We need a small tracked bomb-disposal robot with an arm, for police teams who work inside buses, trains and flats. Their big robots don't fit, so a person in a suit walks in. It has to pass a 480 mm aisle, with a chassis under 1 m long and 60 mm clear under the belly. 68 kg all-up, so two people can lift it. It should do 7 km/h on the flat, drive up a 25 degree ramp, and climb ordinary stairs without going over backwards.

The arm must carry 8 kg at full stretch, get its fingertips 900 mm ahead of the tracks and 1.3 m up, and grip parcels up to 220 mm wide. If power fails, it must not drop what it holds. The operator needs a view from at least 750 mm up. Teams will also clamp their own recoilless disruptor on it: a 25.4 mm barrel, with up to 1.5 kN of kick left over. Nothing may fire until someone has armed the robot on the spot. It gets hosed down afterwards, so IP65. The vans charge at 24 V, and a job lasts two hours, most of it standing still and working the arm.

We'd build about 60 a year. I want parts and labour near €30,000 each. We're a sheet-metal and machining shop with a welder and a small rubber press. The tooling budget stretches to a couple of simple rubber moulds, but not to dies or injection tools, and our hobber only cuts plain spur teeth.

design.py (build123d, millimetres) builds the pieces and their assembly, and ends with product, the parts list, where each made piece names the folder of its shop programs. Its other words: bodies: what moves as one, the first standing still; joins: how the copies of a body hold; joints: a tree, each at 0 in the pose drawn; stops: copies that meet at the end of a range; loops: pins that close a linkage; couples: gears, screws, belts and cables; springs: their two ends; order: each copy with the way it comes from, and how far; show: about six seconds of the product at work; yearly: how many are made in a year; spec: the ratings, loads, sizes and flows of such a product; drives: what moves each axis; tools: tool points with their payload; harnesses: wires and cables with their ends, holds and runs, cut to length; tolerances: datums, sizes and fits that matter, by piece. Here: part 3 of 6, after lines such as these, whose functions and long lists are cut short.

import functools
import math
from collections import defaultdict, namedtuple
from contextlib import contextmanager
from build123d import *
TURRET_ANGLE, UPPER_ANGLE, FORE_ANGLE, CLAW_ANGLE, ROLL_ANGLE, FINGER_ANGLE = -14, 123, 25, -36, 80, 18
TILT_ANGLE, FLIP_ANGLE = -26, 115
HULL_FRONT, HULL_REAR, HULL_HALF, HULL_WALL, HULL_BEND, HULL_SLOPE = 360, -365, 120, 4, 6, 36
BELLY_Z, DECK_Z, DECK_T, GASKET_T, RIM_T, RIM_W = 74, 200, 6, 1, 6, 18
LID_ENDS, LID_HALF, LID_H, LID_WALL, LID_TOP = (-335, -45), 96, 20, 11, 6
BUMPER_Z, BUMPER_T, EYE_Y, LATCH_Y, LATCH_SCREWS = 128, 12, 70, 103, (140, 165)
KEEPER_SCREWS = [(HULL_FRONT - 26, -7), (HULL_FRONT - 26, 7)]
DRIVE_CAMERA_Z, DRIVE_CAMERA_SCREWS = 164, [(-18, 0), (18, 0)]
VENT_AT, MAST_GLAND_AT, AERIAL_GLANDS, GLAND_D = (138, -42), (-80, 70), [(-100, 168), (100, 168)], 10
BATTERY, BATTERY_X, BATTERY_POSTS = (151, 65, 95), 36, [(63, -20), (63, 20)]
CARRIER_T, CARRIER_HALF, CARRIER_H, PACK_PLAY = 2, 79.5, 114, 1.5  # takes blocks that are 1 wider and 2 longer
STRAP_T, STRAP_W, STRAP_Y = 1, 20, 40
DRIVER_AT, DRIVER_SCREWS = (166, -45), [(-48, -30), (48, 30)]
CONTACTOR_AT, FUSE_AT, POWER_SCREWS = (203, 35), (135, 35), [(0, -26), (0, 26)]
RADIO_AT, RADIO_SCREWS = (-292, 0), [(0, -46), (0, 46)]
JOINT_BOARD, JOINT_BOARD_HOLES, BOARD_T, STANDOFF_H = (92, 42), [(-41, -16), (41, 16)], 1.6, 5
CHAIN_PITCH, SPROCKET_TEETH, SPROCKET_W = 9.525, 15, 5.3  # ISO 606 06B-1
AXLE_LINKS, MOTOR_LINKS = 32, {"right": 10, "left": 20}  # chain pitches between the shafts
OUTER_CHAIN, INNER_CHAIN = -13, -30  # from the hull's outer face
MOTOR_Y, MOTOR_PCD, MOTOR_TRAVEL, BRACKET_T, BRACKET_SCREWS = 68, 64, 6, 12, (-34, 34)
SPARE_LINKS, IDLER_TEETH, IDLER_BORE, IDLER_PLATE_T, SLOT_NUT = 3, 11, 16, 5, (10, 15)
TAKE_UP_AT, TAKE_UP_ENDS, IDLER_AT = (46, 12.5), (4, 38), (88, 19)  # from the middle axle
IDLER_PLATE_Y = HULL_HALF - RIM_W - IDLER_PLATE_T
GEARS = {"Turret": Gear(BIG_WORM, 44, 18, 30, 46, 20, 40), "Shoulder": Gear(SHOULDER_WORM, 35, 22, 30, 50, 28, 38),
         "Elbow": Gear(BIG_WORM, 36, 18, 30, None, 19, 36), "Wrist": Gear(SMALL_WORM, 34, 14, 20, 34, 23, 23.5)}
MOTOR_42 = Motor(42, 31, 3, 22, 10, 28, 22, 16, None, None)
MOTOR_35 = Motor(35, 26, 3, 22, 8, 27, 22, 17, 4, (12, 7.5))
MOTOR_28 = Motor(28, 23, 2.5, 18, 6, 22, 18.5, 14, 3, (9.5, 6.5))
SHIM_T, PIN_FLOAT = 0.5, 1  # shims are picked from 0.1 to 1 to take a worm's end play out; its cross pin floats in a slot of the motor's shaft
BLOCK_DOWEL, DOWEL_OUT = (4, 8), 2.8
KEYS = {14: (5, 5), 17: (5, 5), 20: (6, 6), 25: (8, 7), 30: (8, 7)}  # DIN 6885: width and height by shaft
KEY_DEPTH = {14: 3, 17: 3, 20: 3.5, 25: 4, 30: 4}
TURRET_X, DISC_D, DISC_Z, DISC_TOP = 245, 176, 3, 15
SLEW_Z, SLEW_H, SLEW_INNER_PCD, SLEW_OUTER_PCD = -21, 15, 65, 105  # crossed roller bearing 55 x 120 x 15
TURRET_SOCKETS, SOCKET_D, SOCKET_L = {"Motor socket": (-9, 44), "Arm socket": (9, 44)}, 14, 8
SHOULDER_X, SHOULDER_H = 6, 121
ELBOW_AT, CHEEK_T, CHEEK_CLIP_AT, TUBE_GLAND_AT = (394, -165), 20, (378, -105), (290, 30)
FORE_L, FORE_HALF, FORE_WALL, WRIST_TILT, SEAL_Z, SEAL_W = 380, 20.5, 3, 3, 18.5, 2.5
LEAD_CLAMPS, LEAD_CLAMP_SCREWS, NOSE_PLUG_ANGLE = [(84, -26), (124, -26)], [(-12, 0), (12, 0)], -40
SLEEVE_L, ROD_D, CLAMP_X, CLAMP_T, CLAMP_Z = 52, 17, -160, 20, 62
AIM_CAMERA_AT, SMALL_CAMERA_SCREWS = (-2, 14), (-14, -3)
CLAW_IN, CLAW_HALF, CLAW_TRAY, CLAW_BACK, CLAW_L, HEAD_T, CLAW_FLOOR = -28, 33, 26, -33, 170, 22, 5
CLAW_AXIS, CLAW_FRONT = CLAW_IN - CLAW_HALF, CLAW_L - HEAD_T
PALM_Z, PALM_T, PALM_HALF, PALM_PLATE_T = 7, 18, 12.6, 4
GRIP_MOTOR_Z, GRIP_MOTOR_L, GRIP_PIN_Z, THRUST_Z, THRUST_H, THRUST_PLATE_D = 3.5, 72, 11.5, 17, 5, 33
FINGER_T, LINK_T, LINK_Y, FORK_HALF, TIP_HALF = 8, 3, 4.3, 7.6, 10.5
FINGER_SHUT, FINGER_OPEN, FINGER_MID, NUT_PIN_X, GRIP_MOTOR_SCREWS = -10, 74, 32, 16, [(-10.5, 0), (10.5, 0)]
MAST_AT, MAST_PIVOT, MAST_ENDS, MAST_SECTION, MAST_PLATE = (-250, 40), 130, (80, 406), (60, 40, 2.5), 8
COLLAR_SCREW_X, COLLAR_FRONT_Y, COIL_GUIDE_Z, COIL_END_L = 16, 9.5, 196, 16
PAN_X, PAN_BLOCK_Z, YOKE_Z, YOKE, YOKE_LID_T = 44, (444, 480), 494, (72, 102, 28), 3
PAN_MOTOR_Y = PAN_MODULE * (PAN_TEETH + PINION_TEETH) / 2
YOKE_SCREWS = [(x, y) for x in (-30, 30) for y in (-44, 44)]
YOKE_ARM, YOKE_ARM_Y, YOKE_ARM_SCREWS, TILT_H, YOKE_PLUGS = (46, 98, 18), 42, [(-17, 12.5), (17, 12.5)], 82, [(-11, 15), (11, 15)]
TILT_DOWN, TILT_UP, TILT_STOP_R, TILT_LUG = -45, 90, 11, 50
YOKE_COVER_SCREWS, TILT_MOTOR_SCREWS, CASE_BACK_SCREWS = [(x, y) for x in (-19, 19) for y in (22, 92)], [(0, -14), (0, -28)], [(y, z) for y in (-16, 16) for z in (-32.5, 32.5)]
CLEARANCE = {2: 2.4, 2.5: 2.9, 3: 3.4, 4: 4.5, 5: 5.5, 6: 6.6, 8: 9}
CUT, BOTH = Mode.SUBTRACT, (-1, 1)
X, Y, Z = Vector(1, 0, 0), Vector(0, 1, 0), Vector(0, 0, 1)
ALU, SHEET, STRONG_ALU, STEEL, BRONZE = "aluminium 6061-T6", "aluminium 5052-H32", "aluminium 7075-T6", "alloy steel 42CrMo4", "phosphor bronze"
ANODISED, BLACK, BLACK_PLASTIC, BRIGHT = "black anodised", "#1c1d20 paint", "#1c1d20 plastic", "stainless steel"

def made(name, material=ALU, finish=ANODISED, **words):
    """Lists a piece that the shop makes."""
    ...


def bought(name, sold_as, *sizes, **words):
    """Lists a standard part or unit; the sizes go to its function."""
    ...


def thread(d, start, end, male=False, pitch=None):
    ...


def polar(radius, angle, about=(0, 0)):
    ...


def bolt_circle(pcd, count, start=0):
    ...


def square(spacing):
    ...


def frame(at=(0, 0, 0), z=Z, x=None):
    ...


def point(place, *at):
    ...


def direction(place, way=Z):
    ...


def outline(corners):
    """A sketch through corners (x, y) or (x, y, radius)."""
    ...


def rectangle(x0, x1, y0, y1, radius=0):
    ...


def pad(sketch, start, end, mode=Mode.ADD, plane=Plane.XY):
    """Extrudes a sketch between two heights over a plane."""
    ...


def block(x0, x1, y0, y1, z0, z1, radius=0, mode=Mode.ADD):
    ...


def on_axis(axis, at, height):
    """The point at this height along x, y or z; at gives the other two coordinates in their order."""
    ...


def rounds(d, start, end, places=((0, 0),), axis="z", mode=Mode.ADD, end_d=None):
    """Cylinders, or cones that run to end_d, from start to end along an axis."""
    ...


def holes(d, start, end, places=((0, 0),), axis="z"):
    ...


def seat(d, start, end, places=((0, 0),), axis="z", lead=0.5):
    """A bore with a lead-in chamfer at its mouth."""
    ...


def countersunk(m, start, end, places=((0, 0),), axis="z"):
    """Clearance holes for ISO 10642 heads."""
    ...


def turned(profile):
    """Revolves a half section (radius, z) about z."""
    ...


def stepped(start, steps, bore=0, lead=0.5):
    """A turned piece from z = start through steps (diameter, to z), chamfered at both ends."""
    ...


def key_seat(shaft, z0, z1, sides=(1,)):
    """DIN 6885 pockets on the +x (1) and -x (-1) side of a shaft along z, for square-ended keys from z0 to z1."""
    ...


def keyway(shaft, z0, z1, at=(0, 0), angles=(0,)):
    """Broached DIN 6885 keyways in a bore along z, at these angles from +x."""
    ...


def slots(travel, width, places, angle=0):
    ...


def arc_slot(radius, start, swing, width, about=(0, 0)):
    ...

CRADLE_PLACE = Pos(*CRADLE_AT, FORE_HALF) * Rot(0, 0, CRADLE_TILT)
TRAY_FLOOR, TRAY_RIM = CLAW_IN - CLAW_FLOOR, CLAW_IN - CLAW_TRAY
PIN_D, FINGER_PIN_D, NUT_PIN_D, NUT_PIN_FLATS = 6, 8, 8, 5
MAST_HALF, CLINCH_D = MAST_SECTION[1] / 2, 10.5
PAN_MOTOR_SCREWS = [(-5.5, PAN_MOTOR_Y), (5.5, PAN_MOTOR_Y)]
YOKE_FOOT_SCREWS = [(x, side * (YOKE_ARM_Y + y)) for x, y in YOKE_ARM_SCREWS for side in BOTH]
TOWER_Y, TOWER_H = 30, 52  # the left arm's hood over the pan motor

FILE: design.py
@made("Yoke lid")
def make_yoke_lid():
    with BuildPart() as lid:
        block(-YOKE[0] / 2, YOKE[0] / 2, -YOKE[1] / 2, YOKE[1] / 2, 0, YOKE_LID_T, 4)
        block(-YOKE_ARM[0] / 2, YOKE_ARM[0] / 2, -YOKE_ARM_Y - YOKE_ARM[2], YOKE_ARM_Y + YOKE_ARM[2], 0, YOKE_LID_T)
        holes(CLEARANCE[3], 0, YOKE_LID_T, YOKE_SCREWS + YOKE_FOOT_SCREWS)
        holes(CLEARANCE[2], 0, YOKE_LID_T, PAN_MOTOR_SCREWS)
        holes(6.1, 0, YOKE_LID_T, [(0, PAN_MOTOR_Y)])
        holes(7.1, 0, YOKE_LID_T)  # takes the slip ring's rotor round
    return lid.part


@made("Yoke bridge", "PA12", BLACK_PLASTIC)
def make_yoke_bridge():
    ends = 0.1 - TOWER_Y, YOKE_ARM_Y - 0.1
    with BuildPart() as bridge:  # bonded over the slip ring, its wires and their windows in both arms
        pad(outline([(-16, 0), (16, 0), (16, 9.5, 3), (-16, 9.5, 3)]), *ends, plane=Plane.XZ)
        pad(outline([(-13.5, 0), (13.5, 0), (13.5, 8, 1), (-13.5, 8, 1)]), *ends, CUT, Plane.XZ)
    return bridge.part


def yoke_arm():
    """A tray that is open outward: y is up, z runs outward from the camera."""
    wide, high, thick = YOKE_ARM
    pad(outline([(-wide / 2, 0), (wide / 2, 0), (wide / 2, high, 5), (-wide / 2, high, 5)]), 0, thick)
    block(-15, 15, 14, high - 2.5, 2, thick, 2, CUT)
    block(-13, 13, 0, 37, 1.4, thick, mode=CUT)
    block(6, 13, 0, 7, 0, 2, mode=CUT)  # the wires come in here
    holes(2.3, 0, 11, YOKE_ARM_SCREWS, "y")
    holes(2.3, thick, thick - 10, YOKE_COVER_SCREWS)


@made("Right yoke arm", "PA12", BLACK_PLASTIC)
def make_right_yoke_arm():
    with BuildPart() as arm:  # holds the tilt motor
        yoke_arm()
        holes(7, 0, 2, [(0, TILT_H)])
        countersunk(3, 0, 2, [(x, TILT_H + y) for x, y in TILT_MOTOR_SCREWS])
    return arm.part


@made("Left yoke arm", "PA12", BLACK_PLASTIC)
def make_left_yoke_arm():
    inner = TOWER_Y - YOKE_ARM_Y
    with BuildPart() as arm:  # stands over the pan motor
        yoke_arm()
        block(-16, 16, 0, TOWER_H, inner, 0)
        block(-13, 13, 0, TOWER_H - 2, inner + 1.3, 2, mode=CUT)
        block(6, 13, 0, 7, inner, 0, mode=CUT)
        rounds(31, 2, 6, [(0, TILT_H)])
        pad(arc_slot(TILT_STOP_R, -TILT_UP - TILT_LUG / 2, TILT_UP - TILT_DOWN + TILT_LUG, 4.6, (0, TILT_H)), 0, 3, CUT)  # its ends stop the tilt
        holes(12.4, 0, 6, [(0, TILT_H)])
    return arm.part


@made("Yoke cover")
def make_yoke_cover():
    wide, high, _ = YOKE_ARM
    with BuildPart() as cover:
        pad(outline([(-wide / 2, 0.5), (wide / 2, 0.5), (wide / 2, high, 5), (-wide / 2, high, 5)]), 0, 1.5)
        holes(CLEARANCE[3], 0, 1.5, YOKE_COVER_SCREWS)
    return cover.part


ZOOM_BLOCK, ZOOM_SCREWS = (88, 50, 57.5), [(-30, 0), (20, 0)]  # a 36 x block camera of the FCB-EX class
CASE_BACK, CASE_FRONT, CAMERA_HALF, CAMERA_TOP, CAMERA_WALL, WINDOW_D = -58, 44, 29, 36, 2.5, 44
ZOOM_FRONT, ZOOM_FLOOR = CASE_FRONT - 3.5, -ZOOM_BLOCK[2] / 2
TILT_BOSS_Y, TILT_HUB_Y, TILT_HUB_T, TILT_HUB_SCREWS = YOKE_ARM_Y - 1.5, 36, 7.5, [(0, -8), (0, 8)]


@made("Camera case", "PA12", BLACK_PLASTIC)
def make_camera_case():
    inner = CAMERA_HALF - CAMERA_WALL
    with BuildPart() as case:
        pad(rectangle(-CAMERA_HALF, CAMERA_HALF, -CAMERA_TOP, CAMERA_TOP, 9), CASE_BACK, CASE_FRONT, plane=Plane.YZ)
        rounds(57, CASE_FRONT, CASE_FRONT + 16, axis="x")  # lens hood
        rounds(40, -TILT_BOSS_Y, TILT_BOSS_Y, axis="y")  # hub and trunnion lie in these bosses, clear of the camera
        pad(rectangle(-inner, inner, ZOOM_FLOOR, 1 - ZOOM_FLOOR, 1), CASE_BACK, CASE_FRONT - 3, CUT, Plane.YZ)
        holes(24.6, -TILT_HUB_Y, TILT_HUB_Y, axis="y")
        block(CASE_BACK, 0, inner, inner + 1, -4, 4, mode=CUT)  # the wires' way
        rounds(WINDOW_D + 2, CASE_FRONT + 4, CASE_FRONT + 16, axis="x", mode=CUT, end_d=52)
        holes(WINDOW_D + 0.3, CASE_FRONT + 1, CASE_FRONT + 4, axis="x")
        holes(WINDOW_D - 5, CASE_FRONT - 3, CASE_FRONT + 1, axis="x")
        holes(2.3, CASE_BACK, CASE_BACK + 10, CASE_BACK_SCREWS, "x")
        holes(CLEARANCE[3], -CAMERA_TOP, ZOOM_FLOOR, ZOOM_SCREWS)
        pad(arc_slot(TILT_STOP_R, 180 - TILT_LUG / 2, TILT_LUG, 4), -YOKE_ARM_Y - 2.5, -TILT_BOSS_Y, plane=Plane.XZ)  # stop lug
        holes(12.1, TILT_BOSS_Y, TILT_HUB_Y, axis="y")
        holes(CLEARANCE[6], -TILT_BOSS_Y, -TILT_HUB_Y, axis="y")
        countersunk(3, -TILT_BOSS_Y, -TILT_HUB_Y, TILT_HUB_SCREWS, "y")
        holes(4.2, -21, 0, [(TILT_HUB_T / 2 - TILT_HUB_Y, 0)], "x")  # the hub's set screw fills this hole
    return case.part


@made("Camera back")
def make_camera_back():
    with BuildPart() as back:
        block(-CAMERA_HALF, CAMERA_HALF, -CAMERA_TOP, CAMERA_TOP, 0, 1.5, 9)
        holes(CLEARANCE[3], 0, 1.5, CASE_BACK_SCREWS)
    return back.part


@made("Tilt hub", ALU, "aluminium")
def make_tilt_hub():
    with BuildPart() as hub:  # its set screw meets the flat of the tilt motor's shaft
        stepped(0, [(24, TILT_HUB_T)], 6)
        holes(3, 0, TILT_HUB_T, TILT_HUB_SCREWS)
        holes(4, -12, 0, [(0, TILT_HUB_T / 2)], "x")
    return hub.part


@made("Tilt trunnion", ALU, "aluminium")
def make_tilt_trunnion():
    with BuildPart() as trunnion:
        stepped(TILT_HUB_Y, [(12, YOKE_ARM_Y + 6.2), (16, YOKE_ARM_Y + 8)], 8.5, 0.3)
    return trunnion.part


# ---------------------------------------------------------------- Standard parts

SCREW_KINDS = {"Cap screw": "ISO4762", "Button screw": "ISO7380", "Sunk screw": "ISO10642", "Set screw": "ISO4026", "Tapping screw": "TAPPING"}
CAP_HEAD, BUTTON_HEAD = {2: 3.8, 2.5: 4.5, 3: 5.5, 4: 7, 5: 8.5, 6: 10, 8: 13}, {3: 5.7, 4: 7.6, 5: 9.5, 6: 10.5, 8: 14}


def hexagon(across):
    with BuildSketch() as sketch:
        RegularPolygon(across / 2, 6, major_radius=False)
    return sketch.sketch


def make_screw(kind, d, length):
    tip = [(0, -length), (0.4 * d, -length), (d / 2, 0.1 * d - length)] if kind == "Set screw" else [(0, -length), (d / 2, -length)]
    with BuildPart() as screw:
        if kind == "Cap screw":
            head, key = [(d / 2, 0), (CAP_HEAD[d] / 2, 0), (CAP_HEAD[d] / 2, d), (0, d)], 0.8 * d
        elif kind == "Sunk screw":
            head, key = [(d / 2, -0.62 * d), (1.12 * d, 0), (0, 0)], 0.62 * d
        elif kind == "Set screw":
            head, key = [(d / 2, 0), (0, 0)], d / 2
        elif kind == "Tapping screw":
            tip, head, key = [(0, -length), (0.3, -length), (d / 2, 0.8 * d - length)], [(d / 2, 0), (2.75, 0), (2.75, 1.4), (1.8, 2.4), (0, 2.4)], 1.5
        else:
            r = BUTTON_HEAD[d] / 2
            head, key = [(d / 2, 0), (r, 0), (0.9 * r, 0.22 * d), (0.45 * r, 0.55 * d), (0, 0.55 * d)], 0.62 * d
        turned(tip + head)
        pad(hexagon(key), head[-1][1] - 0.4 * d, head[-1][1], CUT)
    return screw.part


def make_ring(bore, outer, length):
    with BuildPart() as ring:
        rounds(outer, 0, length)
        if bore:
            holes(bore, 0, length)
    return ring.part


@bought("Flange nut M5", "DIN6923 flange nut M5, stainless", 5, 8, 5, 11.8, material=BRIGHT, finish=BRIGHT, grams=2, threads=[thread(5, (0, 0, 0), (0, 0, 5))])
@bought("Flange nut M6", "DIN6923 flange nut M6, stainless", 6, 10, 6, 14.2, material=BRIGHT, finish=BRIGHT, grams=3.5, threads=[thread(6, (0, 0, 0), (0, 0, 6))])
def make_flange_nut(d, across, height, flange):
    with BuildPart() as nut:
        rounds(flange, 0, 0.15 * d)
        pad(hexagon(across), 0, height)
        holes(d, 0, height)
    return nut.part


@bought("Wheel nut", "slotted flange nut M12, stainless", material=BRIGHT, finish=BRIGHT, grams=18, threads=[thread(12, (0, 0, 0), (0, 0, 12))])
def make_wheel_nut():
    with BuildPart() as nut:
        add(make_flange_nut(12, 18, 14, 26))
        for angle in (0, 60, 120):
            pad(Rot(0, 0, angle) * rectangle(-2.1, 2.1, -11, 11), 6.9, 14, CUT)
    return nut.part


@bought("Lynch pin", "lynch pin 4 x 26, stainless, ring shut", material=BRIGHT, finish=BRIGHT, grams=6)
def make_lynch_pin():
    with BuildPart() as pin:  # its ring snaps down over the nut
        rounds(3.95, -13, 13, axis="y")
        block(-3.5, 3.5, 9.2, 15, -1.9, 7.5, 1)
        with Locations((0, 0, 5.5)):
            Torus(11.55, 1.1)
    return pin.part


@bought("Lock pin", "ball lock pin 8 x 20, stainless", material=BRIGHT, finish=BRIGHT, grams=22)
def make_lock_pin():
    with BuildPart() as pin:
        stepped(-24, [(7.95, 0), (11, 5), (15, 8), (6, 10)])
    return pin.part


@bought("Clinch nut", "self-clinching nut M8, knurled shank 10.5, stainless", material=BRIGHT, finish=BRIGHT, grams=4, threads=[thread(8, (0, 0, -3), (0, 0, 5.5))])
def make_clinch_nut():
    with BuildPart() as nut:
        stepped(-3, [(CLINCH_D + 0.04, 0), (12.7, 5.5)], 8, 0.3)
    return nut.part


@bought("Slot nut", "T-slot nut DIN 508 M8 x 10, low form", material="steel", finish="blackened steel", grams=12, threads=[thread(8, (0, 0, -4), (0, 0, 6))])
def make_slot_nut():
    tongue, half = SLOT_NUT[0] / 2 - 0.2, SLOT_NUT[1] / 2
    with BuildPart() as nut:
        block(-half, half, -half, half, 0, 6)
        block(-tongue, tongue, -half, half, -4, 0)
        holes(8, -4, 6)
    return nut.part


@bought("Port cap", "sealing cap M10 x 1 for an accessory port, IP68", 9, material="aluminium", finish=ANODISED, grams=5, threads=[thread(GLAND_D, (0, 0, 0), (0, 0, -3), True, 1)])
@bought("Tall port cap", "sealing cap M10 x 1 with a finger grip, IP68", 24, material="aluminium", finish=ANODISED, grams=11, threads=[thread(GLAND_D, (0, 0, 0), (0, 0, -3), True, 1)])
def make_port_cap(height):
    with BuildPart() as cap:
        stepped(-3, [(GLAND_D, 0), (15, height)], lead=1)
    return cap.part


@bought("Vent", "screw-in membrane vent M16 x 1, IP67", material="nylon", finish="#c0281e plastic", grams=3, threads=[thread(16, (0, 0, 0), (0, 0, -6), True, 1)])
def make_vent():
    with BuildPart() as vent:  # evens out the hull's pressure, and lets gas out if a battery fails
        stepped(-6, [(16, 0), (20, 2), (15, 4)])
        holes(12, -6, 1)
    return vent.part


def make_o_ring(bore, cord):
    with BuildPart() as ring:
        Torus((bore + cord) / 2, cord / 2)
    return ring.part


def make_key(shaft, length):
    width, height = KEYS[shaft]
    with BuildPart() as key:
        block(0, height, -width / 2, width / 2, -length / 2, length / 2)
    return key.part


PALM_PIN_L, TIP_PIN_L = 2 * (PALM_HALF + PALM_PLATE_T) + 0.2, 2 * TIP_HALF + 0.3

@bought("Finger pin", "grooved clevis pin 8 x 36, stainless 420, hardened to 50 HRC", FINGER_PIN_D, PALM_PIN_L, material="stainless steel 420", finish=BRIGHT, grams=16)
@bought("Palm pin", "grooved clevis pin 6 x 36, stainless 420, hardened to 50 HRC", PIN_D, PALM_PIN_L, material="stainless steel 420", finish=BRIGHT, grams=9)
@bought("Tip pin", "grooved clevis pin 6 x 24, stainless 420, hardened to 50 HRC", PIN_D, TIP_PIN_L, material="stainless steel 420", finish=BRIGHT, grams=6)
def make_clevis_pin(d, grip):
    with BuildPart() as pin:  # the opening fingers stall against the palm pins, just past their range
        stepped(-grip - 2.7, [(d - 0.06, -grip - 0.75), (d - 2, -grip), (d - 0.06, 0), (d + 4, 2)])
    return pin.part


@bought("E-clip 4", "DIN6799 4", 4, 9, 3.34, finish=BRIGHT)
@bought("E-clip 6", "DIN6799 6", 6, 12, 5.26, finish=BRIGHT)
def make_e_clip(groove, outer, mouth):
    with BuildPart() as clip:
        rounds(outer, 0, 0.7)
        holes(groove, 0, 0.7)
        block(0, outer, -mouth / 2, mouth / 2, 0, 0.7, mode=CUT)
    return clip.part


@bought("Finger spacer", "round spacer M3, 6 x 8.6, tapped through", 2 * LINK_Y, material=BRIGHT, finish=BRIGHT, grams=1.4, threads=[thread(3, (0, 0, 0), (0, 0, 2 * LINK_Y))])
def make_finger_spacer(length):
    return make_ring(3, 6, length)


@bought("Standoff", "hexagon standoff M3 x 5, male-female", material="brass", finish="brass", grams=1.1,
        threads=[thread(3, (0, 0, 0), (0, 0, -3), True), thread(3, (0, 0, STANDOFF_H), (0, 0, 0.8))])
def make_standoff():
    with BuildPart() as standoff:
        pad(hexagon(5.5), 0, STANDOFF_H)
        rounds(3, -3, 0)
        holes(3, STANDOFF_H, 0.8)
    return standoff.part


@bought("Towing eye", "eye bolt M6 x 25, stainless A2", material=BRIGHT, finish=BRIGHT, grams=26, threads=[thread(6, (0, 0, 0), (0, 0, -25), True)])
def make_towing_eye():
    with BuildPart() as eye:
        turned([(0, -25), (3, -25), (3, 0), (8, 0), (8, 2), (1.5, 4.5), (0, 4.5)])
        with Locations(frame((0, 0, 16), X)):
            Torus(12.5, 2.8)
    return eye.part


@bought("Bus gland", "cable gland M10 x 1 for 4 to 6.5 mm, IP68", 5.7, material="brass", finish="nickel", grams=10, threads=[thread(GLAND_D, (0, 0, 0), (0, 0, -5), True, 1)])
@bought("Gland", "cable gland M10 x 1 for 3 to 6 mm, IP68", 5, material="brass", finish="nickel", grams=10, threads=[thread(GLAND_D, (0, 0, 0), (0, 0, -5), True, 1)])
@bought("Mast gland", "cable gland M10 x 1 for 2.5 to 5 mm, IP68", 3.7, material="brass", finish="nickel", grams=10, threads=[thread(GLAND_D, (0, 0, 0), (0, 0, -5), True, 1)])
@bought("Small gland", "cable gland M10 x 1 for 2 to 4 mm, IP68", 3.2, material="brass", finish="nickel", grams=10, threads=[thread(GLAND_D, (0, 0, 0), (0, 0, -5), True, 1)])
def make_gland(closed):
    with BuildPart() as gland:
        stepped(-5, [(GLAND_D, 14)])
        pad(hexagon(13), 0, 3)
        pad(hexagon(13), 5, 12)
        seat(closed, 14, 0, lead=1.5)
        seat(closed, -5, 0, lead=1.5)
    return gland.part


@bought("Spindle grommet", "sealing grommet for a 17 mm bore and an 8 mm sleeve", 18.4, 22, 8.1, material="rubber EPDM", finish="black rubber", grams=3)
@bought("Shaft grommet", "sealing grommet for a 16 mm bore and a 6 mm sleeve", 17.4, 21, 5.9, material="rubber EPDM", finish="black rubber", grams=3)
@bought("Post grommet", "sealing grommet for a 9 mm bore and a 5 mm sleeve", 9.9, 13, 5, material="rubber EPDM", finish="black rubber", grams=1)
def make_grommet(plug, flange, bore):
    with BuildPart() as grommet:
        stepped(-8, [(plug, 0), (flange, 2)], bore)
    return grommet.part


@bought("Tether socket", "sealed M12 socket, 4 poles, A-coded, mounting thread M12 x 1.5", 12, 17, material="brass", finish="nickel", grams=16, threads=[thread(12, (0, 0, 0), (0, 0, -8), True, 1.5)])
@bought("Charging socket", "sealed 7/8 inch power socket, 2 poles, mounting thread M20 x 1.5", 20, 24, material="brass", finish="nickel", grams=40, threads=[thread(20, (0, 0, 0), (0, 0, -8), True, 1.5)])
def make_panel_socket(d, across):
    with BuildPart() as socket:  # neither takes the other's plug
        stepped(-8, [(d, 0), (d + 2, 13)])
        pad(hexagon(across), 0, 4)
        holes(d - 3.7, 13, 5)
    return socket.part


@bought("Motor socket", "sealed push-pull socket, key A, 2 contacts of 10 A and 6 of 3 A, mounting thread M14 x 1", material="brass", finish="nickel", grams=12,
        threads=[thread(SOCKET_D, (0, 0, 0), (0, 0, -SOCKET_L), True, 1)])
@bought("Arm socket", "sealed push-pull socket, key B, 4 contacts of 5 A and 8 of 3 A, mounting thread M14 x 1", material="brass", finish="nickel", grams=12,
        threads=[thread(SOCKET_D, (0, 0, 0), (0, 0, -SOCKET_L), True, 1)])
def make_turret_socket():
    with BuildPart() as socket:
        stepped(-SOCKET_L, [(SOCKET_D, 0), (17, 5)])
        holes(9, 5, -5)
    return socket.part


@bought("Cable clip", "cushioned P-clip for 5 to 6 mm, M3", material="nylon", finish=BLACK_PLASTIC, grams=2)
def make_cable_clip():
    with BuildPart() as clip:
        block(-5, 5, -5, 11, 0, 2)
        rounds(10, -5, 5, [(11, 5)], "x")
        holes(5.8, -5, 5, [(11, 5)], "x")
        holes(CLEARANCE[3], 0, 2)
    return clip.part


@bought("Lead clamp", "screw clamp for a tool's firing lead, 32 x 12, stainless", material=BRIGHT, finish=BRIGHT, grams=18)
def make_lead_clamp():
    with BuildPart() as clamp:
        block(-16, 16, -6, 6, 0, 2, 3)
        block(-8, 8, -6, 6, 2, 10, 1)
        rounds(4, 10, 14)
        rounds(9, 14, 18)
        holes(5, -8, 8, [(0, 5.5)], "x")
        holes(CLEARANCE[3], 0, 2, LEAD_CLAMP_SCREWS)
    return clamp.part


@bought("Clamp lever", "adjustable clamping lever M6 x 20", 6, 20, material="zinc", finish=BLACK, grams=35, threads=[thread(6, (0, 0, 0), (0, 0, -20), True)])
@bought("Fold lever", "adjustable clamping lever M8 x 65", 8, 65, material="zinc", finish=BLACK, grams=75, threads=[thread(8, (0, 0, -50), (0, 0, -65), True)])
def make_clamping_lever(d, length):
    with BuildPart() as lever:
        stepped(-length, [(d, 0), (2.2 * d, 3 * d)])
        pad(outline([(0, 1.2 * d), (8.5 * d, 3 * d, 2), (8.5 * d, 4 * d, 2), (0, 2.8 * d)]), -0.7 * d, 0.7 * d, plane=Plane.XZ)
    return lever.part


@bought("Thumb screw", "knurled thumb screw M6 x 25, nylon tip", material=BRIGHT, finish=BRIGHT, grams=17, threads=[thread(6, (0, 0, 0), (0, 0, 25), True)])
def make_thumb_screw():
    with BuildPart() as screw:
        stepped(0, [(6, 25), (18, 31)])
    return screw.part


@bought("Deck latch", "toggle latch 75 x 24, stainless, drawn shut", material=BRIGHT, finish=BRIGHT, grams=40)
def make_deck_latch():
    with BuildPart() as latch:
        block(-9, 9, 132, 180, 0, 1.5)
        pad(outline([(126, 11), (160, 6), (168, 1.5), (180, 1.5), (180, 14, 4), (126, 13)]), -8, 8, plane=Plane.YZ)  # lever
        for x in (-12, 9):
            block(x, x + 3, 170, DECK_Z + 6, 6, 9)  # bail
        rounds(3, -12, 12, [(172, 7.5), (DECK_Z + 4.5, 7.5)], "x")
        holes(CLEARANCE[4], 0, 1.5, [(0, z) for z in LATCH_SCREWS])
        holes(8.4, 1.5, 15, [(0, z) for z in LATCH_SCREWS])
    return latch.part


@bought("Latch keeper", "corner keeper for toggle latch, stainless", material=BRIGHT, finish=BRIGHT, grams=24)
def make_latch_keeper():
    with BuildPart() as keeper:
        block(HULL_FRONT - 33, HULL_FRONT + 2, -13, 13, 0, 3, 2)
        block(HULL_FRONT, HULL_FRONT + 12, -8, 8, 0, 3)
        block(HULL_FRONT + 9.5, HULL_FRONT + 12, -8, 8, 3, 7)
        holes(CLEARANCE[4], 0, 3, KEEPER_SCREWS)
    return keeper.part


# ---------------------------------------------------------------- Bought drive parts

def pitch_radius(teeth):
    return CHAIN_PITCH / 2 / math.sin(math.pi / teeth)


def sprocket_teeth(z, teeth=SPROCKET_TEETH):
    with BuildSketch() as plate:
        Circle(pitch_radius(teeth) + 1.9)
        with PolarLocations(pitch_radius(teeth), teeth):
            Circle(3.3, mode=CUT)
    pad(plate.sketch, z - SPROCKET_W / 2, z + SPROCKET_W / 2)


SPROCKET_SET_Z, PINION_SET_Z, SPROCKET_HUB = (OUTER_CHAIN + INNER_CHAIN) / 2, INNER_CHAIN + 5.8, 32


@bought("Twin sprocket", "double simplex sprocket 06B-1, 15 teeth, bore 20, keyway 6", 20, material="steel C45", finish="steel", grams=165,
        threads=[thread(6, (0, SPROCKET_HUB / 2, SPROCKET_SET_Z), (0, 10, SPROCKET_SET_Z))])
@bought("Motor sprocket", "sprocket 06B-1, 15 teeth, bore 14, keyway 5", 14, material="steel C45", finish="steel", grams=120,
        threads=[thread(4, (0, SPROCKET_HUB / 2, PINION_SET_Z), (0, 7, PINION_SET_Z))])
def make_sprocket(bore):
    start = INNER_CHAIN - 9.5
    with BuildPart() as sprocket:
        sprocket_teeth(INNER_CHAIN)
        if bore == 20:
            sprocket_teeth(OUTER_CHAIN)
            rounds(SPROCKET_HUB, INNER_CHAIN, OUTER_CHAIN)
            rounds(26.9, OUTER_CHAIN, 0)
            holes(6, 0, SPROCKET_HUB / 2, [(0, SPROCKET_SET_Z)], "y")
        else:  # its hub ends 2 short of the outer chain's lane
            rounds(SPROCKET_HUB, start, OUTER_CHAIN - 8)
            holes(4, 0, SPROCKET_HUB / 2, [(0, PINION_SET_Z)], "y")
        holes(bore, start, 0)
        keyway(bore, start, 0)
    return sprocket.part


IDLER_LANE = IDLER_PLATE_Y - HULL_HALF - INNER_CHAIN
IDLER_END, SLOT_WASHER_T = IDLER_LANE + 3, 4  # a thick washer bridges the plate's slot under each idler's bush


@bought("Idler sprocket", "idler sprocket 06B-1, 11 teeth, with a PTFE-lined bush of 16", material="steel C45", finish="steel", grams=27)
def make_idler_sprocket():
    with BuildPart() as idler:
        sprocket_teeth(IDLER_LANE, IDLER_TEETH)
        rounds(24, SLOT_WASHER_T + 0.1, IDLER_END - 0.1)
        holes(IDLER_BORE + 0.06, SLOT_WASHER_T, IDLER_END)
    return idler.part


Lap = namedtuple("Lap", "centre teeth on off start")


def chain_laps(wheels):
    """How a chain lies on its wheels (x, y, teeth), clockwise; a wheel outside the loop has negative teeth.
    on and off are the angles at which it meets and leaves each; start is in pitches from the top of the first."""
    angles, runs, laps = [], [], []
    for (x0, y0, teeth0), (x1, y1, teeth1) in zip(wheels, wheels[1:] + wheels[:1]):
        apart, rise = math.hypot(x1 - x0, y1 - y0), pitch_radius(teeth1) - pitch_radius(teeth0)
        angles.append(90 + math.degrees(math.atan2(y1 - y0, x1 - x0) + math.asin(rise / apart)))
        runs.append(math.sqrt(apart ** 2 - rise ** 2) / CHAIN_PITCH)
    start = -SPROCKET_TEETH / 2
    for k, (x, y, teeth) in enumerate(wheels):
        wrap = (angles[k - 1] - angles[k]) % math.copysign(360, teeth)
        laps.append(Lap((x, y), teeth, angles[k - 1], angles[k - 1] - wrap, start))
        start += wrap / 360 * teeth + runs[k]
    return laps


def on_lap(lap, angle, outward=0):
    return Vector(polar(pitch_radius(lap.teeth) + outward, angle, lap.centre))


def chain_loop(laps, outward):
    with BuildSketch() as loop:
        with BuildLine():
            for lap, after in zip(laps, laps[1:] + laps[:1]):
                ThreePointArc(*[on_lap(lap, angle, outward) for angle in (lap.on, (lap.on + lap.off) / 2, lap.off)])
                Line(on_lap(lap, lap.off, outward), on_lap(after, after.on, outward))
        make_face()
    return loop.sketch


def make_chain(wheels):
    laps = chain_laps(wheels)
    with BuildPart() as chain:
        for z in (-5.9, 2.9):
            pad(chain_loop(laps, 4.1) - chain_loop(laps, -4.1), z, z + 3)
        for lap, after in zip(laps, laps[1:] + laps[:1]):
            leaves, run = lap.start + (lap.on - lap.off) / 360 * lap.teeth, Pos(on_lap(lap, lap.off)) * Rot(0, 0, lap.off - 90)
            arrives = leaves + (on_lap(after, after.on) - run.position).length / CHAIN_PITCH
            first, free, last = (math.ceil(at - 0.05) for at in (lap.start, leaves, arrives))
            along = [(k - leaves) * CHAIN_PITCH for k in range(free, last)]
            if len(along) > 6:
                pad(run * rectangle(along[3] - 3, along[-4] + 3, -3.1, 3.1), -2.9, 2.9)
                del along[3:-3]
            rounds(6.35, -2.9, 2.9, [point(run, x, 0)[:2] for x in along])
            rounds(6.35, -2.9, 2.9, [polar(pitch_radius(lap.teeth), lap.on - 360 * (k - lap.start) / lap.teeth, lap.centre) for k in range(first, free)])
    return chain.part


def chain_wheels(links, *idlers):
    return [(0, 0, SPROCKET_TEETH), *idlers, (links * CHAIN_PITCH, 0, SPROCKET_TEETH)]


IDLERS = {"take-up": (*TAKE_UP_AT, -IDLER_TEETH), "idler": (*IDLER_AT, IDLER_TEETH)}
for chain_name, chain_links, *chain_idlers in (("Rear chain", AXLE_LINKS), ("Front chain", AXLE_LINKS, *IDLERS.values()),
                                               ("Right motor chain", MOTOR_LINKS["right"]), ("Left motor chain", MOTOR_LINKS["left"])):
    pitches = 2 * chain_links + SPROCKET_TEETH + SPARE_LINKS * bool(chain_idlers)
    bought(chain_name, f"roller chain 06B-1, simplex, {pitches} pitches", chain_wheels(chain_links, *chain_idlers),
           material="steel", finish="grey steel", grams=round(3.9 * pitches))(make_chain)

TRACK_MOTOR = "planetary gear motor 80 mm, 24 V 470 W, 20:1, 195 rpm, 21 N m, with spring-applied brake and encoder"


@bought("Track motor", TRACK_MOTOR, material="steel", finish="dark grey paint", grams=3500,
        threads=[thread(6, (x, y, 0), (x, y, -12)) for x, y in bolt_circle(MOTOR_PCD, 4, 45)])
def make_track_motor():
    with BuildPart() as motor:
        stepped(-138, [(44, -128), (70, -108), (78, -42), (80, 0), (39.96, 3)])  # encoder, brake, motor, gearbox, pilot
        holes(14.2, 3, -10)
        holes(6, 0, -12, bolt_circle(MOTOR_PCD, 4, 45))
    return motor.part


MOTOR_KEY = (13, 31)


@bought("Track motor shaft", TRACK_MOTOR, material="steel", finish="steel", grams=60)
def make_track_motor_shaft():
    with BuildPart() as shaft:
        stepped(-10, [(14, MOTOR_KEY[1])])
        key_seat(14, MOTOR_KEY[0], MOTOR_KEY[1] + 2)
    return shaft.part


def make_gear_motor(size):
    motor, tail = size.face, -size.length
    with BuildPart() as case:
        stepped(tail, [(motor.side - 8, tail + 8), (motor.side - 3, tail + 22), (size.can, -size.gearbox), (motor.side - 1, 0), (motor.pilot - 0.04, 1.4)], lead=0.3)  # encoder, brake, motor, gearbox, pilot
        block(-motor.side / 2, motor.side / 2, -motor.side / 2, motor.side / 2, -8, 0, 0.5)
        holes(motor.shaft + 0.2, 2, -6)
        holes(motor.screw, 0, -9, square(motor.holes))
    return case.part


def make_motor_shaft(d, start, end, pin_at=None, slot=0):
    """With a cross hole, or a cross slot in which the pin carries no thrust, or else with a flat."""
    pin = {gear.worm.bore: gear.worm.pin for gear in GEARS.values()}.get(d)
    with BuildPart() as shaft:
        stepped(start, [(d, end)], lead=0.3)
        if slot:
            pad(slots(slot, pin + 0.05, [(0, pin_at)], 90), -d, d, CUT, Plane.YZ)
        elif pin_at:
            holes(pin, -d, d, [(0, pin_at)], "x")
        else:
            block(d / 2 - 0.5, d, -d, d, max(end - 15, 2), end, mode=CUT)
    return shaft.part


GearMotor = namedtuple("GearMotor", "face gearbox can length watts rpm torque")  # watts drawn; rpm and N m at the shaft
GEAR_MOTORS = {"Turret": GearMotor(MOTOR_35, 32, 45, 96, 60, 85, 4.2), "Shoulder": GearMotor(MOTOR_42, 50, 40, 140, 135, 50, 16),
               "Elbow": GearMotor(MOTOR_35, 44, 33, 138, 70, 50, 8.2), "Wrist": GearMotor(MOTOR_28, 40, 26, 122, 48, 66, 4.1),
               "Roll": GearMotor(MOTOR_35, 44, 33, 92, 16, 8, 10)}
for axis_name, size in GEAR_MOTORS.items():
    sold_as = (f"planetary gear motor {size.face.side} mm, 24 V {size.watts} W, {size.rpm} rpm, {size.torque} N m, "
               f"cross-{'slotted' if axis_name in GEARS else 'drilled'} shaft, potted leads, with spring-applied brake and multi-turn absolute encoder")
    bought(f"{axis_name} motor", sold_as, size, material="steel", finish=BLACK, grams=round(max(size.face.side, size.can) ** 2 * size.length * 0.0036, -1),
           threads=[thread(size.face.screw, (x, y, 0), (x, y, -9)) for x, y in square(size.face.holes)])(make_gear_motor)
    bought(f"{axis_name} motor shaft", sold_as, size.face.shaft, -6, size.face.reach, size.face.pin_at, PIN_FLOAT * (axis_name in GEARS),
           material="steel", finish="steel")(make_motor_shaft)

GRIP_MOTOR, PAN_MOTOR = "planetary gear motor 26 mm, 24 V 28 W, 72 rpm, 2.2 N m, cross-drilled shaft", "planetary gear motor 16 mm, 24 V 3 W, 30 rpm, 0.3 N m"
TILT_MOTOR = "flat worm gear motor, 24 V 3 W, 5 rpm, 1 N m"


@bought("Grip motor", GRIP_MOTOR, 26, GRIP_MOTOR_L, 10, 6, 2.5, GRIP_MOTOR_SCREWS, material="steel", finish="steel", grams=200, threads=[thread(2.5, (x, 0, 0), (x, 0, -7)) for x, _ in GRIP_MOTOR_SCREWS])
@bought("Pan motor", PAN_MOTOR, 16, 35, 6, 4, 2, PAN_MOTOR_SCREWS, material="steel", finish="steel", grams=32, threads=[thread(2, (x, 0, 0), (x, 0, -7)) for x, _ in PAN_MOTOR_SCREWS])
def make_small_motor(d, length, pilot, shaft, screw, screws):
    with BuildPart() as motor:
        stepped(-length, [(14, 6 - length), (d - 1, -length / 2), (d, 0), (pilot - 0.04, 1)], lead=0.3)
        holes(shaft + 0.2, 1, -4)
        holes(screw, 0, -7, [(x, 0) for x, _ in screws])
    return motor.part


@bought("Tilt motor", TILT_MOTOR, material="zinc alloy", finish="zinc alloy", grams=60, threads=[thread(3, (x, y, 0), (x, y, -6)) for x, y in TILT_MOTOR_SCREWS])
def make_tilt_motor():
    with BuildPart() as motor:
        block(-12, 12, -33, 11, -15, 0, 3)
        holes(6.2, 0, -4)
        holes(3, 0, -6, TILT_MOTOR_SCREWS)
    return motor.part


bought("Grip motor shaft", GRIP_MOTOR, 6, -4, 11.5, GRIP_PIN_Z - GRIP_MOTOR_Z, material="steel", finish="steel", grams=2.5)(make_motor_shaft)
bought("Pan motor shaft", PAN_MOTOR, 4, -4, 19, material="steel", finish="steel", grams=2)(make_motor_shaft)
bought("Tilt motor shaft", TILT_MOTOR, 6, -4, 15, material="steel", finish="steel", grams=3)(make_motor_shaft)
SLEW = "bolted crossed roller bearing 55 x 120 x 15, static 29.5 kN"


@bought("Slew outer ring", SLEW, material="bearing steel", finish="ground steel", grams=631)
def make_slew_outer_ring():
    with BuildPart() as ring:
        turned([(42.75, 0), (60, 0), (60, SLEW_H), (42.75, SLEW_H), (42.75, 11.55), (46.8, 7.5), (42.75, 3.45)])
        holes(5.5, 0, SLEW_H, bolt_circle(SLEW_OUTER_PCD, 8, 22.5))
        holes(9.5, SLEW_H, SLEW_H - 5.4, bolt_circle(SLEW_OUTER_PCD, 8, 22.5))
    return ring.part


@bought("Slew inner ring", SLEW, material="bearing steel", finish="ground steel", grams=369, threads=[thread(5, (x, y, SLEW_H), (x, y, 0)) for x, y in bolt_circle(SLEW_INNER_PCD, 8)])
def make_slew_inner_ring():
    with BuildPart() as ring:
        turned([(27.5, 0), (42.25, 0), (42.25, 3), (46.75, 7.5), (42.25, 12), (42.25, SLEW_H), (27.5, SLEW_H)])
        holes(5, 0, SLEW_H, bolt_circle(SLEW_INNER_PCD, 8))
    return ring.part


@bought("Roll collar", "slit clamp collar 30 x 45 x 9, aluminium", material="aluminium", finish="aluminium", grams=20)
def make_roll_collar():
    with BuildPart() as collar:
        stepped(-20, [(45, -11), (33, 0)], 30, 0.3)
        block(0, 25, -0.5, 0.5, -20, 0, mode=CUT)
    return collar.part


CLAW_RING, MAST_RING = "through-bore slip ring 30 x 52 x 14, 2 ways, 5 A", "capsule slip ring 12.4 mm, 8 ways, 2 A"
bought("Claw slip ring rotor", CLAW_RING, 30.05, 42, 14, material="plastic", finish="brass", grams=20)(make_ring)
bought("Mast slip ring rotor", MAST_RING, 0, 7, 25, material="plastic", finish=BLACK_PLASTIC, grams=3)(make_ring)
bought("Axle seal", "shaft seal DIN 3760 A 20 x 35 x 7", 20, 35.2, 7, material="rubber NBR", finish="black rubber", grams=7)(make_ring)
bought("Shoulder seal", "shaft seal DIN 3760 A 30 x 55 x 7", 30, 55.2, 7, material="rubber NBR", finish="black rubber", grams=16)(make_ring)
bought("Turret seal", "shaft seal 78 x 90 x 5", 78, 90.4, 5, material="rubber NBR", finish="black rubber", grams=14)(make_ring)
SEALING_T, WASHER_T = 1.5, 1.6
bought("Sealing washer", "bonded seal washer M6, 22 across, stainless with EPDM", 6.2, 22, SEALING_T, material=BRIGHT, finish=BRIGHT, grams=3)(make_ring)
bought("Large washer", "washer ISO 7093 M6, blackened stainless", 6.4, 18, WASHER_T, material=BRIGHT, finish="blackened steel", grams=2.8)(make_ring)
bought("Idler washer", "washer 8.4 x 22 x 1.6, stainless", 8.4, 22, WASHER_T, material=BRIGHT, finish=BRIGHT, grams=4)(make_ring)
bought("Slot washer", "hardened clamping washer DIN 6340 8.4 x 23 x 4", 8.4, 23, SLOT_WASHER_T, material="steel", finish="blackened steel", grams=11)(make_ring)
bought("Thrust washer", "PTFE-lined bronze thrust washer 10 x 16 x 1", 10.1, 15.8, 1, material="bronze", finish="bronze", grams=0.9)(make_ring)
THRUST_BEARING = "thrust ball bearing F8-16M, 8 x 16 x 5, static 5 kN"
bought("Thrust bearing shaft ring", THRUST_BEARING, 8, 15.8, THRUST_H / 2 - 0.02, material="bearing steel", finish="ground steel", grams=2)(make_ring)
bought("Thrust bearing housing ring", THRUST_BEARING, 8.2, 16, THRUST_H / 2, material="bearing steel", finish="ground steel", grams=2)(make_ring)
bought("Clamp washer", "ISO7089 M6", 6.4, 12, WASHER_T, finish=BRIGHT)(make_ring)
bought("Camera window", "glass disc 44 x 2", 0, WINDOW_D, 2, material="glass", finish="clear", grams=8)(make_ring)
bought("Block dowel", "hardened dowel pin ISO 8734 4 x 8", 0, *BLOCK_DOWEL, material="stainless steel 420", finish="blackened steel", grams=0.8)(make_ring)
bought("Dowel 4x10", "ISO2338 4x10", 0, 4, 10)(make_ring)
bought("Dowel 6x12", "ISO2338 6x12", 0, 6, 12)(make_ring)


@bought("Mast slip ring", MAST_RING, material="plastic", finish=BLACK_PLASTIC, grams=6)
def make_mast_slip_ring():
    with BuildPart() as capsule:
        rounds(12.45, 0, 20)
        holes(7.1, 20, 1.4)
    return capsule.part


@bought("Claw slip ring", CLAW_RING, material="plastic", finish=BLACK_PLASTIC, grams=30)
def make_claw_slip_ring():
    with BuildPart() as stator:
        rounds(52, 0, 14)
        block(-6, 6, 20, TRAY_FLOOR - CLAW_AXIS, 0, 14)  # torque tab
        holes(42.1, 0, 14)
    return stator.part


# ---------------------------------------------------------------- Bought electrics

POST_T, LUG_T = 2, 2


@bought("Battery", "high-rate lithium iron phosphate battery 12.8 V 8 Ah, 50 A and 100 A for 10 s, 151 x 65 x 95, M5 terminals, with protection circuit for two in series",
        material="lithium cells and ABS", finish="dark grey plastic", grams=1100,
        threads=[thread(5, (x, y, BATTERY[2] + POST_T), (x, y, BATTERY[2] + 10), True) for x, y in BATTERY_POSTS])
def make_battery():
    length, width, height = BATTERY
    with BuildPart() as battery:
        block(-length / 2, length / 2, -width / 2, width / 2, 0, height, 3)
        rounds(12, height, height + POST_T, BATTERY_POSTS)
        rounds(5, height, height + 10, BATTERY_POSTS)
    return battery.part


@bought("Pack strap", "hook-and-loop strap 20 x 400", material="fabric", finish="black fabric", grams=7, flexible=True)
def make_pack_strap():
    half, top = BATTERY[1] / 2, CARRIER_T + BATTERY[2]
    with BuildPart() as strap:  # round a block and its carrier's floor
        pad(rectangle(-half - STRAP_T, half + STRAP_T, -STRAP_T, top + STRAP_T, STRAP_T) - rectangle(-half, half, 0, top), -STRAP_W / 2, STRAP_W / 2, plane=Plane.XZ)
    return strap.part


STUD_H, TIE_H = 3, 4
POWER_UNITS = {  # case, flange, screws, M5 studs
    "Track driver": ((84, 72, 24), (106, 72), DRIVER_SCREWS, [(-32, 20), (32, 2)]),
    "Contactor": ((42, 38, 38), (24, 62), POWER_SCREWS, [(-10, 9), (10, -9)]),
    "Fuse box": ((36, 38, 32), (24, 62), POWER_SCREWS, [(-10, -10), (10, 9), (10, -10)]),
    "Radio": ((56, 80, 24), (56, 102), RADIO_SCREWS, [])}


@bought("Track driver", "three-channel dc motor driver 24 V, 2 x 45 A and 1 x 10 A, with brake outputs limited to 0.5 A, encoder inputs, screw terminals, RS-485 and outputs fused at 10 A and 5 A",
        *POWER_UNITS["Track driver"], material="aluminium", finish="#28508c paint", grams=320)
@bought("Contactor", "sealed dc contactor 24 V 80 A, coil 24 V 4 W with diode", *POWER_UNITS["Contactor"], material="plastic", finish=BLACK_PLASTIC, grams=160)
@bought("Fuse box", "fuse holder with a 50 A MIDI fuse and a 3 A blade fuse, 32 V", *POWER_UNITS["Fuse box"], material="plastic", finish="#b03020 plastic", grams=70)
@bought("Radio", "radio unit 12 V 6 W: 900 MHz data, 2.4 GHz video and audio", *POWER_UNITS["Radio"], material="aluminium", finish="aluminium", grams=210)
def make_flanged_unit(size, flange, screws, studs):
    with BuildPart() as unit:
        block(-flange[0] / 2, flange[0] / 2, -flange[1] / 2, flange[1] / 2, 0, 4, 3)
        block(-size[0] / 2, size[0] / 2, -size[1] / 2, size[1] / 2, 0, size[2], 3)
        holes(CLEARANCE[4], 0, 4, screws)
        if studs:
            rounds(10, size[2], size[2] + STUD_H, studs)
            rounds(5, size[2], size[2] + STUD_H + 6, studs)
    return unit.part


@bought("Tie mount", "adhesive cable tie mount 12 x 12", material="nylon", finish=BLACK_PLASTIC, grams=0.4)
def make_tie_mount():
    with BuildPart() as mount:
        block(-6, 6, -6, 6, 0, 1.2, 1)
        block(-4, 4, -2.5, 2.5, 0, TIE_H)
        block(-1.6, 1.6, -6, 6, 1.2, 2.8, mode=CUT)
    return mount.part


@bought("Drive camera", "sealed colour camera with infrared lamps and microphone, 12 V 2 W", material="aluminium", finish=BLACK, grams=60)
def make_drive_camera():
    with BuildPart() as camera:
        block(-22, 22, -19, 19, 0, 4, 4)
        rounds(24, -22, 0)
        seat(11, 4, 2, lead=1.5)
        holes(4, 4, 3, bolt_circle(23, 8, 22.5))
        holes(CLEARANCE[3], 0, 4, DRIVE_CAMERA_SCREWS)
    return camera.part


@bought("Small camera", "sealed colour camera with LED lamps, 12 V 1.5 W", material="aluminium", finish=BLACK, grams=45, threads=[thread(3, (x, 0, 0), (x, 0, 7)) for x in SMALL_CAMERA_SCREWS])
def make_small_camera():
    with BuildPart() as camera:
        pad(rectangle(-12, 12, 0, 22, 3), -20, 18, plane=Plane.YZ)
        seat(11, 18, 15, [(0, 11)], "x", 1.5)
        rounds(9, -12, -17, [(-13, 11)], "y")  # focusing knob
        holes(3, 0, 7, [(x, 0) for x in SMALL_CAMERA_SCREWS])
    return camera.part


@bought("Zoom camera", "colour block camera, 36 x zoom, 50 x 57.5 x 88, 12 V 4 W", material="steel and glass", finish="dark grey paint", grams=230,
        threads=[thread(3, (x, y, ZOOM_FLOOR), (x, y, ZOOM_FLOOR + 6)) for x, y in ZOOM_SCREWS])
def make_zoom_camera():
    length, width, _ = ZOOM_BLOCK
    with BuildPart() as camera:
        block(ZOOM_FRONT - length, ZOOM_FRONT, -width / 2, width / 2, ZOOM_FLOOR, -ZOOM_FLOOR)
        seat(30, ZOOM_FRONT, ZOOM_FRONT - 4, axis="x", lead=3)
        holes(3, ZOOM_FLOOR, ZOOM_FLOOR + 6, ZOOM_SCREWS)
    return camera.part


@bought("Laser", "green aiming laser module 17 x 112, 12 V 0.5 W", material="aluminium", finish=BLACK, grams=55)
def make_laser():
    with BuildPart() as laser:
        stepped(0, [(ROD_D, 90), (18.5, 112)], lead=1)
        seat(10, 112, 110.5)
        holes(3.5, 112, 106)
    return laser.part


@bought("Lamp", "sealed LED lamp 22 mm, 12 V 1.5 W, M8 stud", material="aluminium", finish=BLACK, grams=18, threads=[thread(8, (0, 0, 0), (0, 0, -10), True)])
def make_lamp():
    with BuildPart() as lamp:
        stepped(-17, [(6, -10), (8, 0), (22, 14)])
        seat(12, 14, 10, lead=3)
    return lamp.part


@bought("Main switch", "sealed latching switch 16 mm, 24 V 3 A", material="plastic", finish=BLACK_PLASTIC, grams=18, threads=[thread(16, (0, 0, 0), (0, 0, -12), True, 1)])
@bought("Key switch", "sealed key switch 16 mm, 24 V 3 A, key free when off", material="brass", finish="nickel", grams=30, threads=[thread(16, (0, 0, 0), (0, 0, -12), True, 1)])
def make_push_switch():
    with BuildPart() as button:
        stepped(-26, [(14, -12), (16, 0), (20, 2), (15, 4)])
    return button.part


@bought("Stop button", "sealed emergency stop switch 22 mm, latching red mushroom head 38, 24 V 3 A", material="plastic", finish="#c0281e plastic", grams=45, threads=[thread(22, (0, 0, 0), (0, 0, -12), True, 1.5)])
def make_stop_button():
    with BuildPart() as button:
        turned([(0, -24), (9.5, -24), (9.5, -12), (11, -12), (11, 0), (14.5, 0), (14.5, 8), (10, 9), (10, 15), (19, 15), (19, 26, 7), (0, 26)])
    return button.part


@bought("Red terminal", "insulated binding post M6, red", material="brass and plastic", finish="#c0281e plastic", grams=6, threads=[thread(6, (0, 0, 0), (0, 0, -6), True)])
@bought("Black terminal", "insulated binding post M6, black", material="brass and plastic", finish=BLACK_PLASTIC, grams=6, threads=[thread(6, (0, 0, 0), (0, 0, -6), True)])
def make_terminal():
    with BuildPart() as post:
        stepped(-9, [(2.5, -6), (6, 0), (12, 3), (7, 5), (11, 13)])
    return post.part


@bought("Long aerial", "dipole aerial 900 MHz, 24 x 235, M12 base", 235, material="glass fibre", finish=BLACK_PLASTIC, grams=110, threads=[thread(12, (0, 0, 0), (0, 0, -9), True, 1.5)])
@bought("Short aerial", "dipole aerial 2.4 GHz, 24 x 95, M12 base", 95, material="glass fibre", finish=BLACK_PLASTIC, grams=60, threads=[thread(12, (0, 0, 0), (0, 0, -9), True, 1.5)])
def make_aerial(length):
    with BuildPart() as aerial:
        stepped(-9, [(12, 0), (20, 12), (16, 26), (24, length)], lead=1)
    return aerial.part


COIL, COIL_L = "coiled cable 8 x 0.14, PUR, 5 mm, with moulded M10 ends", PAN_BLOCK_Z[0] - COIL_GUIDE_Z - 6 - 2 * COIL_END_L


@bought("Coil end", COIL, material="plastic", finish=BLACK_PLASTIC, grams=6, threads=[thread(GLAND_D, (0, 0, 0), (0, 0, -6), True, 1)])
def make_coil_end():
    with BuildPart() as end:
        stepped(-6, [(GLAND_D, 0), (14, COIL_END_L - 3), (26, COIL_END_L)])
    return end.part


@bought("Coiled lead", COIL, material="rubber", finish="black rubber", grams=45)
def make_coiled_lead():
    turns = 22
    pitch = (COIL_L - 5) / turns
    with BuildPart() as lead:
        with BuildLine():
            way = Helix(pitch, turns * pitch, 10.5, (0, 0, 2.5))
        with BuildSketch(Plane(way @ 0, z_dir=way % 0)):
            Circle(2.5)
        sweep(is_frenet=True)
    return lead.part


@bought("Track screw", "flat-head belt screw M4 x 8, head 15, stainless", material=BRIGHT, finish=BRIGHT, grams=2.7, threads=[thread(4, (0, 0, 0), (0, 0, -8), True)])
def make_track_screw():
    with BuildPart() as screw:
        rounds(4, -8, 0)
        rounds(15, 0, 1.5)
        pad(hexagon(2.5), 0, 1.5, CUT)
    return screw.part


# ---------------------------------------------------------------- Putting together

# Screws go in with a sealing thread lock. Axle housings, cameras, the turret case, the plug box, the shoulder motor, the blocks in the upper arm,
# the shaft caps and all covers of arm and head are bedded in a non-setting sealant. Neither film is drawn
PLACES, BODIES = defaultdict(list), defaultdict(list, hull=[])
JOINS, JOINTS, COUPLES, LOOPS, STOPS, SPRINGS, DRIVES, ORDER = [], [], [], [], [], [], [], []
BENCHES, HOLDS = [ORDER], {}
OVER = Rot(180, 0, 0)

CHASSIS = Rot(0, 0, -90)
DECK = CHASSIS * Pos(0, 0, DECK_Z)
TURRET_SEAT = DECK * Pos(TURRET_X, 0)
TURRET = TURRET_SEAT * Rot(0, 0, TURRET_ANGLE)
SHOULDER = TURRET * frame((SHOULDER_X, 0, DISC_TOP + SHOULDER_H), -Y)
UPPER = SHOULDER * Rot(0, 0, UPPER_ANGLE)
ELBOW = UPPER * Pos(*ELBOW_AT)
FORE = ELBOW * Rot(0, 0, FORE_ANGLE - UPPER_ANGLE)
CRADLE = FORE * CRADLE_PLACE
CLAW = FORE * Pos(FORE_L, 0) * Rot(0, 0, CLAW_ANGLE - FORE_ANGLE)
CLAW_NOSE = CLAW * frame((CLAW_L, 0, CLAW_AXIS), X)
ROLL = CLAW_NOSE * Rot(0, 0, -ROLL_ANGLE)
MAST = DECK * Pos(*MAST_AT, LID_H)
HEAD = MAST * Pos(PAN_X, 0, YOKE_Z)
CAMERA = HEAD * Pos(0, 0, YOKE[2] + YOKE_LID_T + TILT_H) * Rot(0, -TILT_ANGLE, 0)


def copy(piece, body, place):
    """Places one more copy of a piece on a body, and gives its name."""
    PLACES[piece].append(place)
    BODIES[body].append(name := f"{piece}-{len(PLACES[piece])}")
    return name


def step(names, way, travel=40, **words):
    BENCHES[-1].append({"put": names, **({"from": way, "travel": travel} if not words.keys() & {"in_place", "path"} else {}), **words})

def put(piece, body, place, way=Z, travel=40, on=None, by="press", **words):
    """Places a copy as the next step of assembly; it comes from that way of its own frame."""
    step([name := copy(piece, body, place)], direction(place, way), travel, **words)
    if on:
        JOINS.append([name, on, by])
    return name


@contextmanager
def aside(name, way=None, travel=40, **words):
    """What is put inside is built on the bench, and goes in as one."""
    BENCHES.append([])
    yield
    ORDER.append({"group": name, "steps": BENCHES.pop()})
    step(["@" + name], way, travel, **words)


def screws(kind, d, length, body, place, height=0, places=((0, 0),), axis="z", **words):
    """Screws whose heads bear at this height along an axis of place, and face that way ("-z": the other way)."""
    piece = f"{kind} {'' if kind == 'Tapping screw' else 'M'}{d}x{length}"
    bought(piece, f"{SCREW_KINDS[kind]} {piece.split()[-1]}", kind, d, length, finish="blackened steel" if kind == "Sunk screw" else BRIGHT)(make_screw)
    way = on_axis(axis[-1], (0, 0), -1 if "-" in axis else 1)
    step(names := [copy(piece, body, place * frame(on_axis(axis[-1], at, height), way)) for at in places], direction(place, way), length + 2, **words)
    return names


BEARINGS = {"6004": (20, 27, 42, 12), "6804": (20, 23.8, 32, 7), "16006": (30, 37.7, 55, 9), "7900": (10, 13.8, 22, 6),
            "7001": (12, 17.1, 28, 8), "7202": (15, 21.6, 35, 11), "6006": (30, 38, 55, 13), "3806": (30, 33.8, 42, 10)}
SPECIAL_BEARINGS = {"7900": "angular contact ball bearing, 30 degrees,", "7001": "angular contact ball bearing, 30 degrees,", "7202": "angular contact ball bearing, 40 degrees,",
                    "6006": "sealed ball bearing", "16006": "shielded ball bearing, static 7.35 kN,", "3806": "sealed double-row ball bearing"}


def bearing(size, place, shaft, housing, way=Z, travel=30):
    """Both rings of a ball bearing; shaft and housing are each (body, the copy that the ring is pressed to, or None)."""
    bore, race, outer, width = BEARINGS[size]
    names = []
    for ring, (body, mate), d0, d1 in (("inner", shaft, bore, race), ("outer", housing, race + 0.1, outer)):
        piece = f"Bearing {size} {ring} ring"
        if size in SPECIAL_BEARINGS:
            bought(piece, f"{SPECIAL_BEARINGS[size]} {size}, {bore} x {outer} x {width}", d0, d1, width,
                   material="bearing steel", finish="ground steel", grams=round((d1 ** 2 - d0 ** 2) * width * 0.0042))(make_ring)
        else:
            bought(piece, f"BEARING {size}", d0, d1, width)(make_ring)
        names.append(copy(piece, body, place))
        if mate:
            JOINS.append([names[-1], mate, "press"])
    step(names, direction(place, way), travel)


def key(shaft, ends, body, place, on, way=X, travel=15):
    piece = "Key {}x{}x{:g}".format(*KEYS[shaft], ends[1] - ends[0])
    bought(piece, f"parallel key DIN 6885 B {piece[4:]}", shaft, ends[1] - ends[0], material="steel C45", finish="steel")(make_key)
    return put(piece, body, place * Pos(shaft / 2 - KEY_DEPTH[shaft], 0, sum(ends) / 2), way, travel, on, "glue")  # with retaining compound


def two_keys(shaft, ends, body, place, on, way=X, travel=15):
    for angle in (0, 180):
        key(shaft, ends, body, place * Rot(0, 0, angle), on, way, travel)


def o_ring(bore, cord, body, place, way=Z, travel=30):
    """Greased; its middle lies at the origin of place."""
    piece = f"O-ring {bore}x{cord}"
    bought(piece, f"O-ring {bore} x {cord}, NBR 70", bore, cord, material="rubber NBR", finish="black rubber")(make_o_ring)
    return put(piece, body, place, way, travel)


def spacer(bore, outer, length, body, place, way=Z, travel=30):
    piece = f"Spacer ring {bore}x{length:g}"
    bought(piece, f"steel spacer ring {bore} x {outer} x {length:g}", bore + 0.1, outer, length, material="steel", finish=BRIGHT)(make_ring)
    return put(piece, body, place, way, travel)


def nylon_washer(bore, outer, thickness, body, place, way):
    """It is pushed edgewise into its gap."""
    piece = f"Nylon washer {bore:g}x{thickness:g}"
    bought(piece, f"nylon washer {bore:g} x {outer} x {thickness:g}", bore, outer, thickness, material="nylon", finish=BLACK_PLASTIC)(make_ring)
    return put(piece, body, place, way, 70)
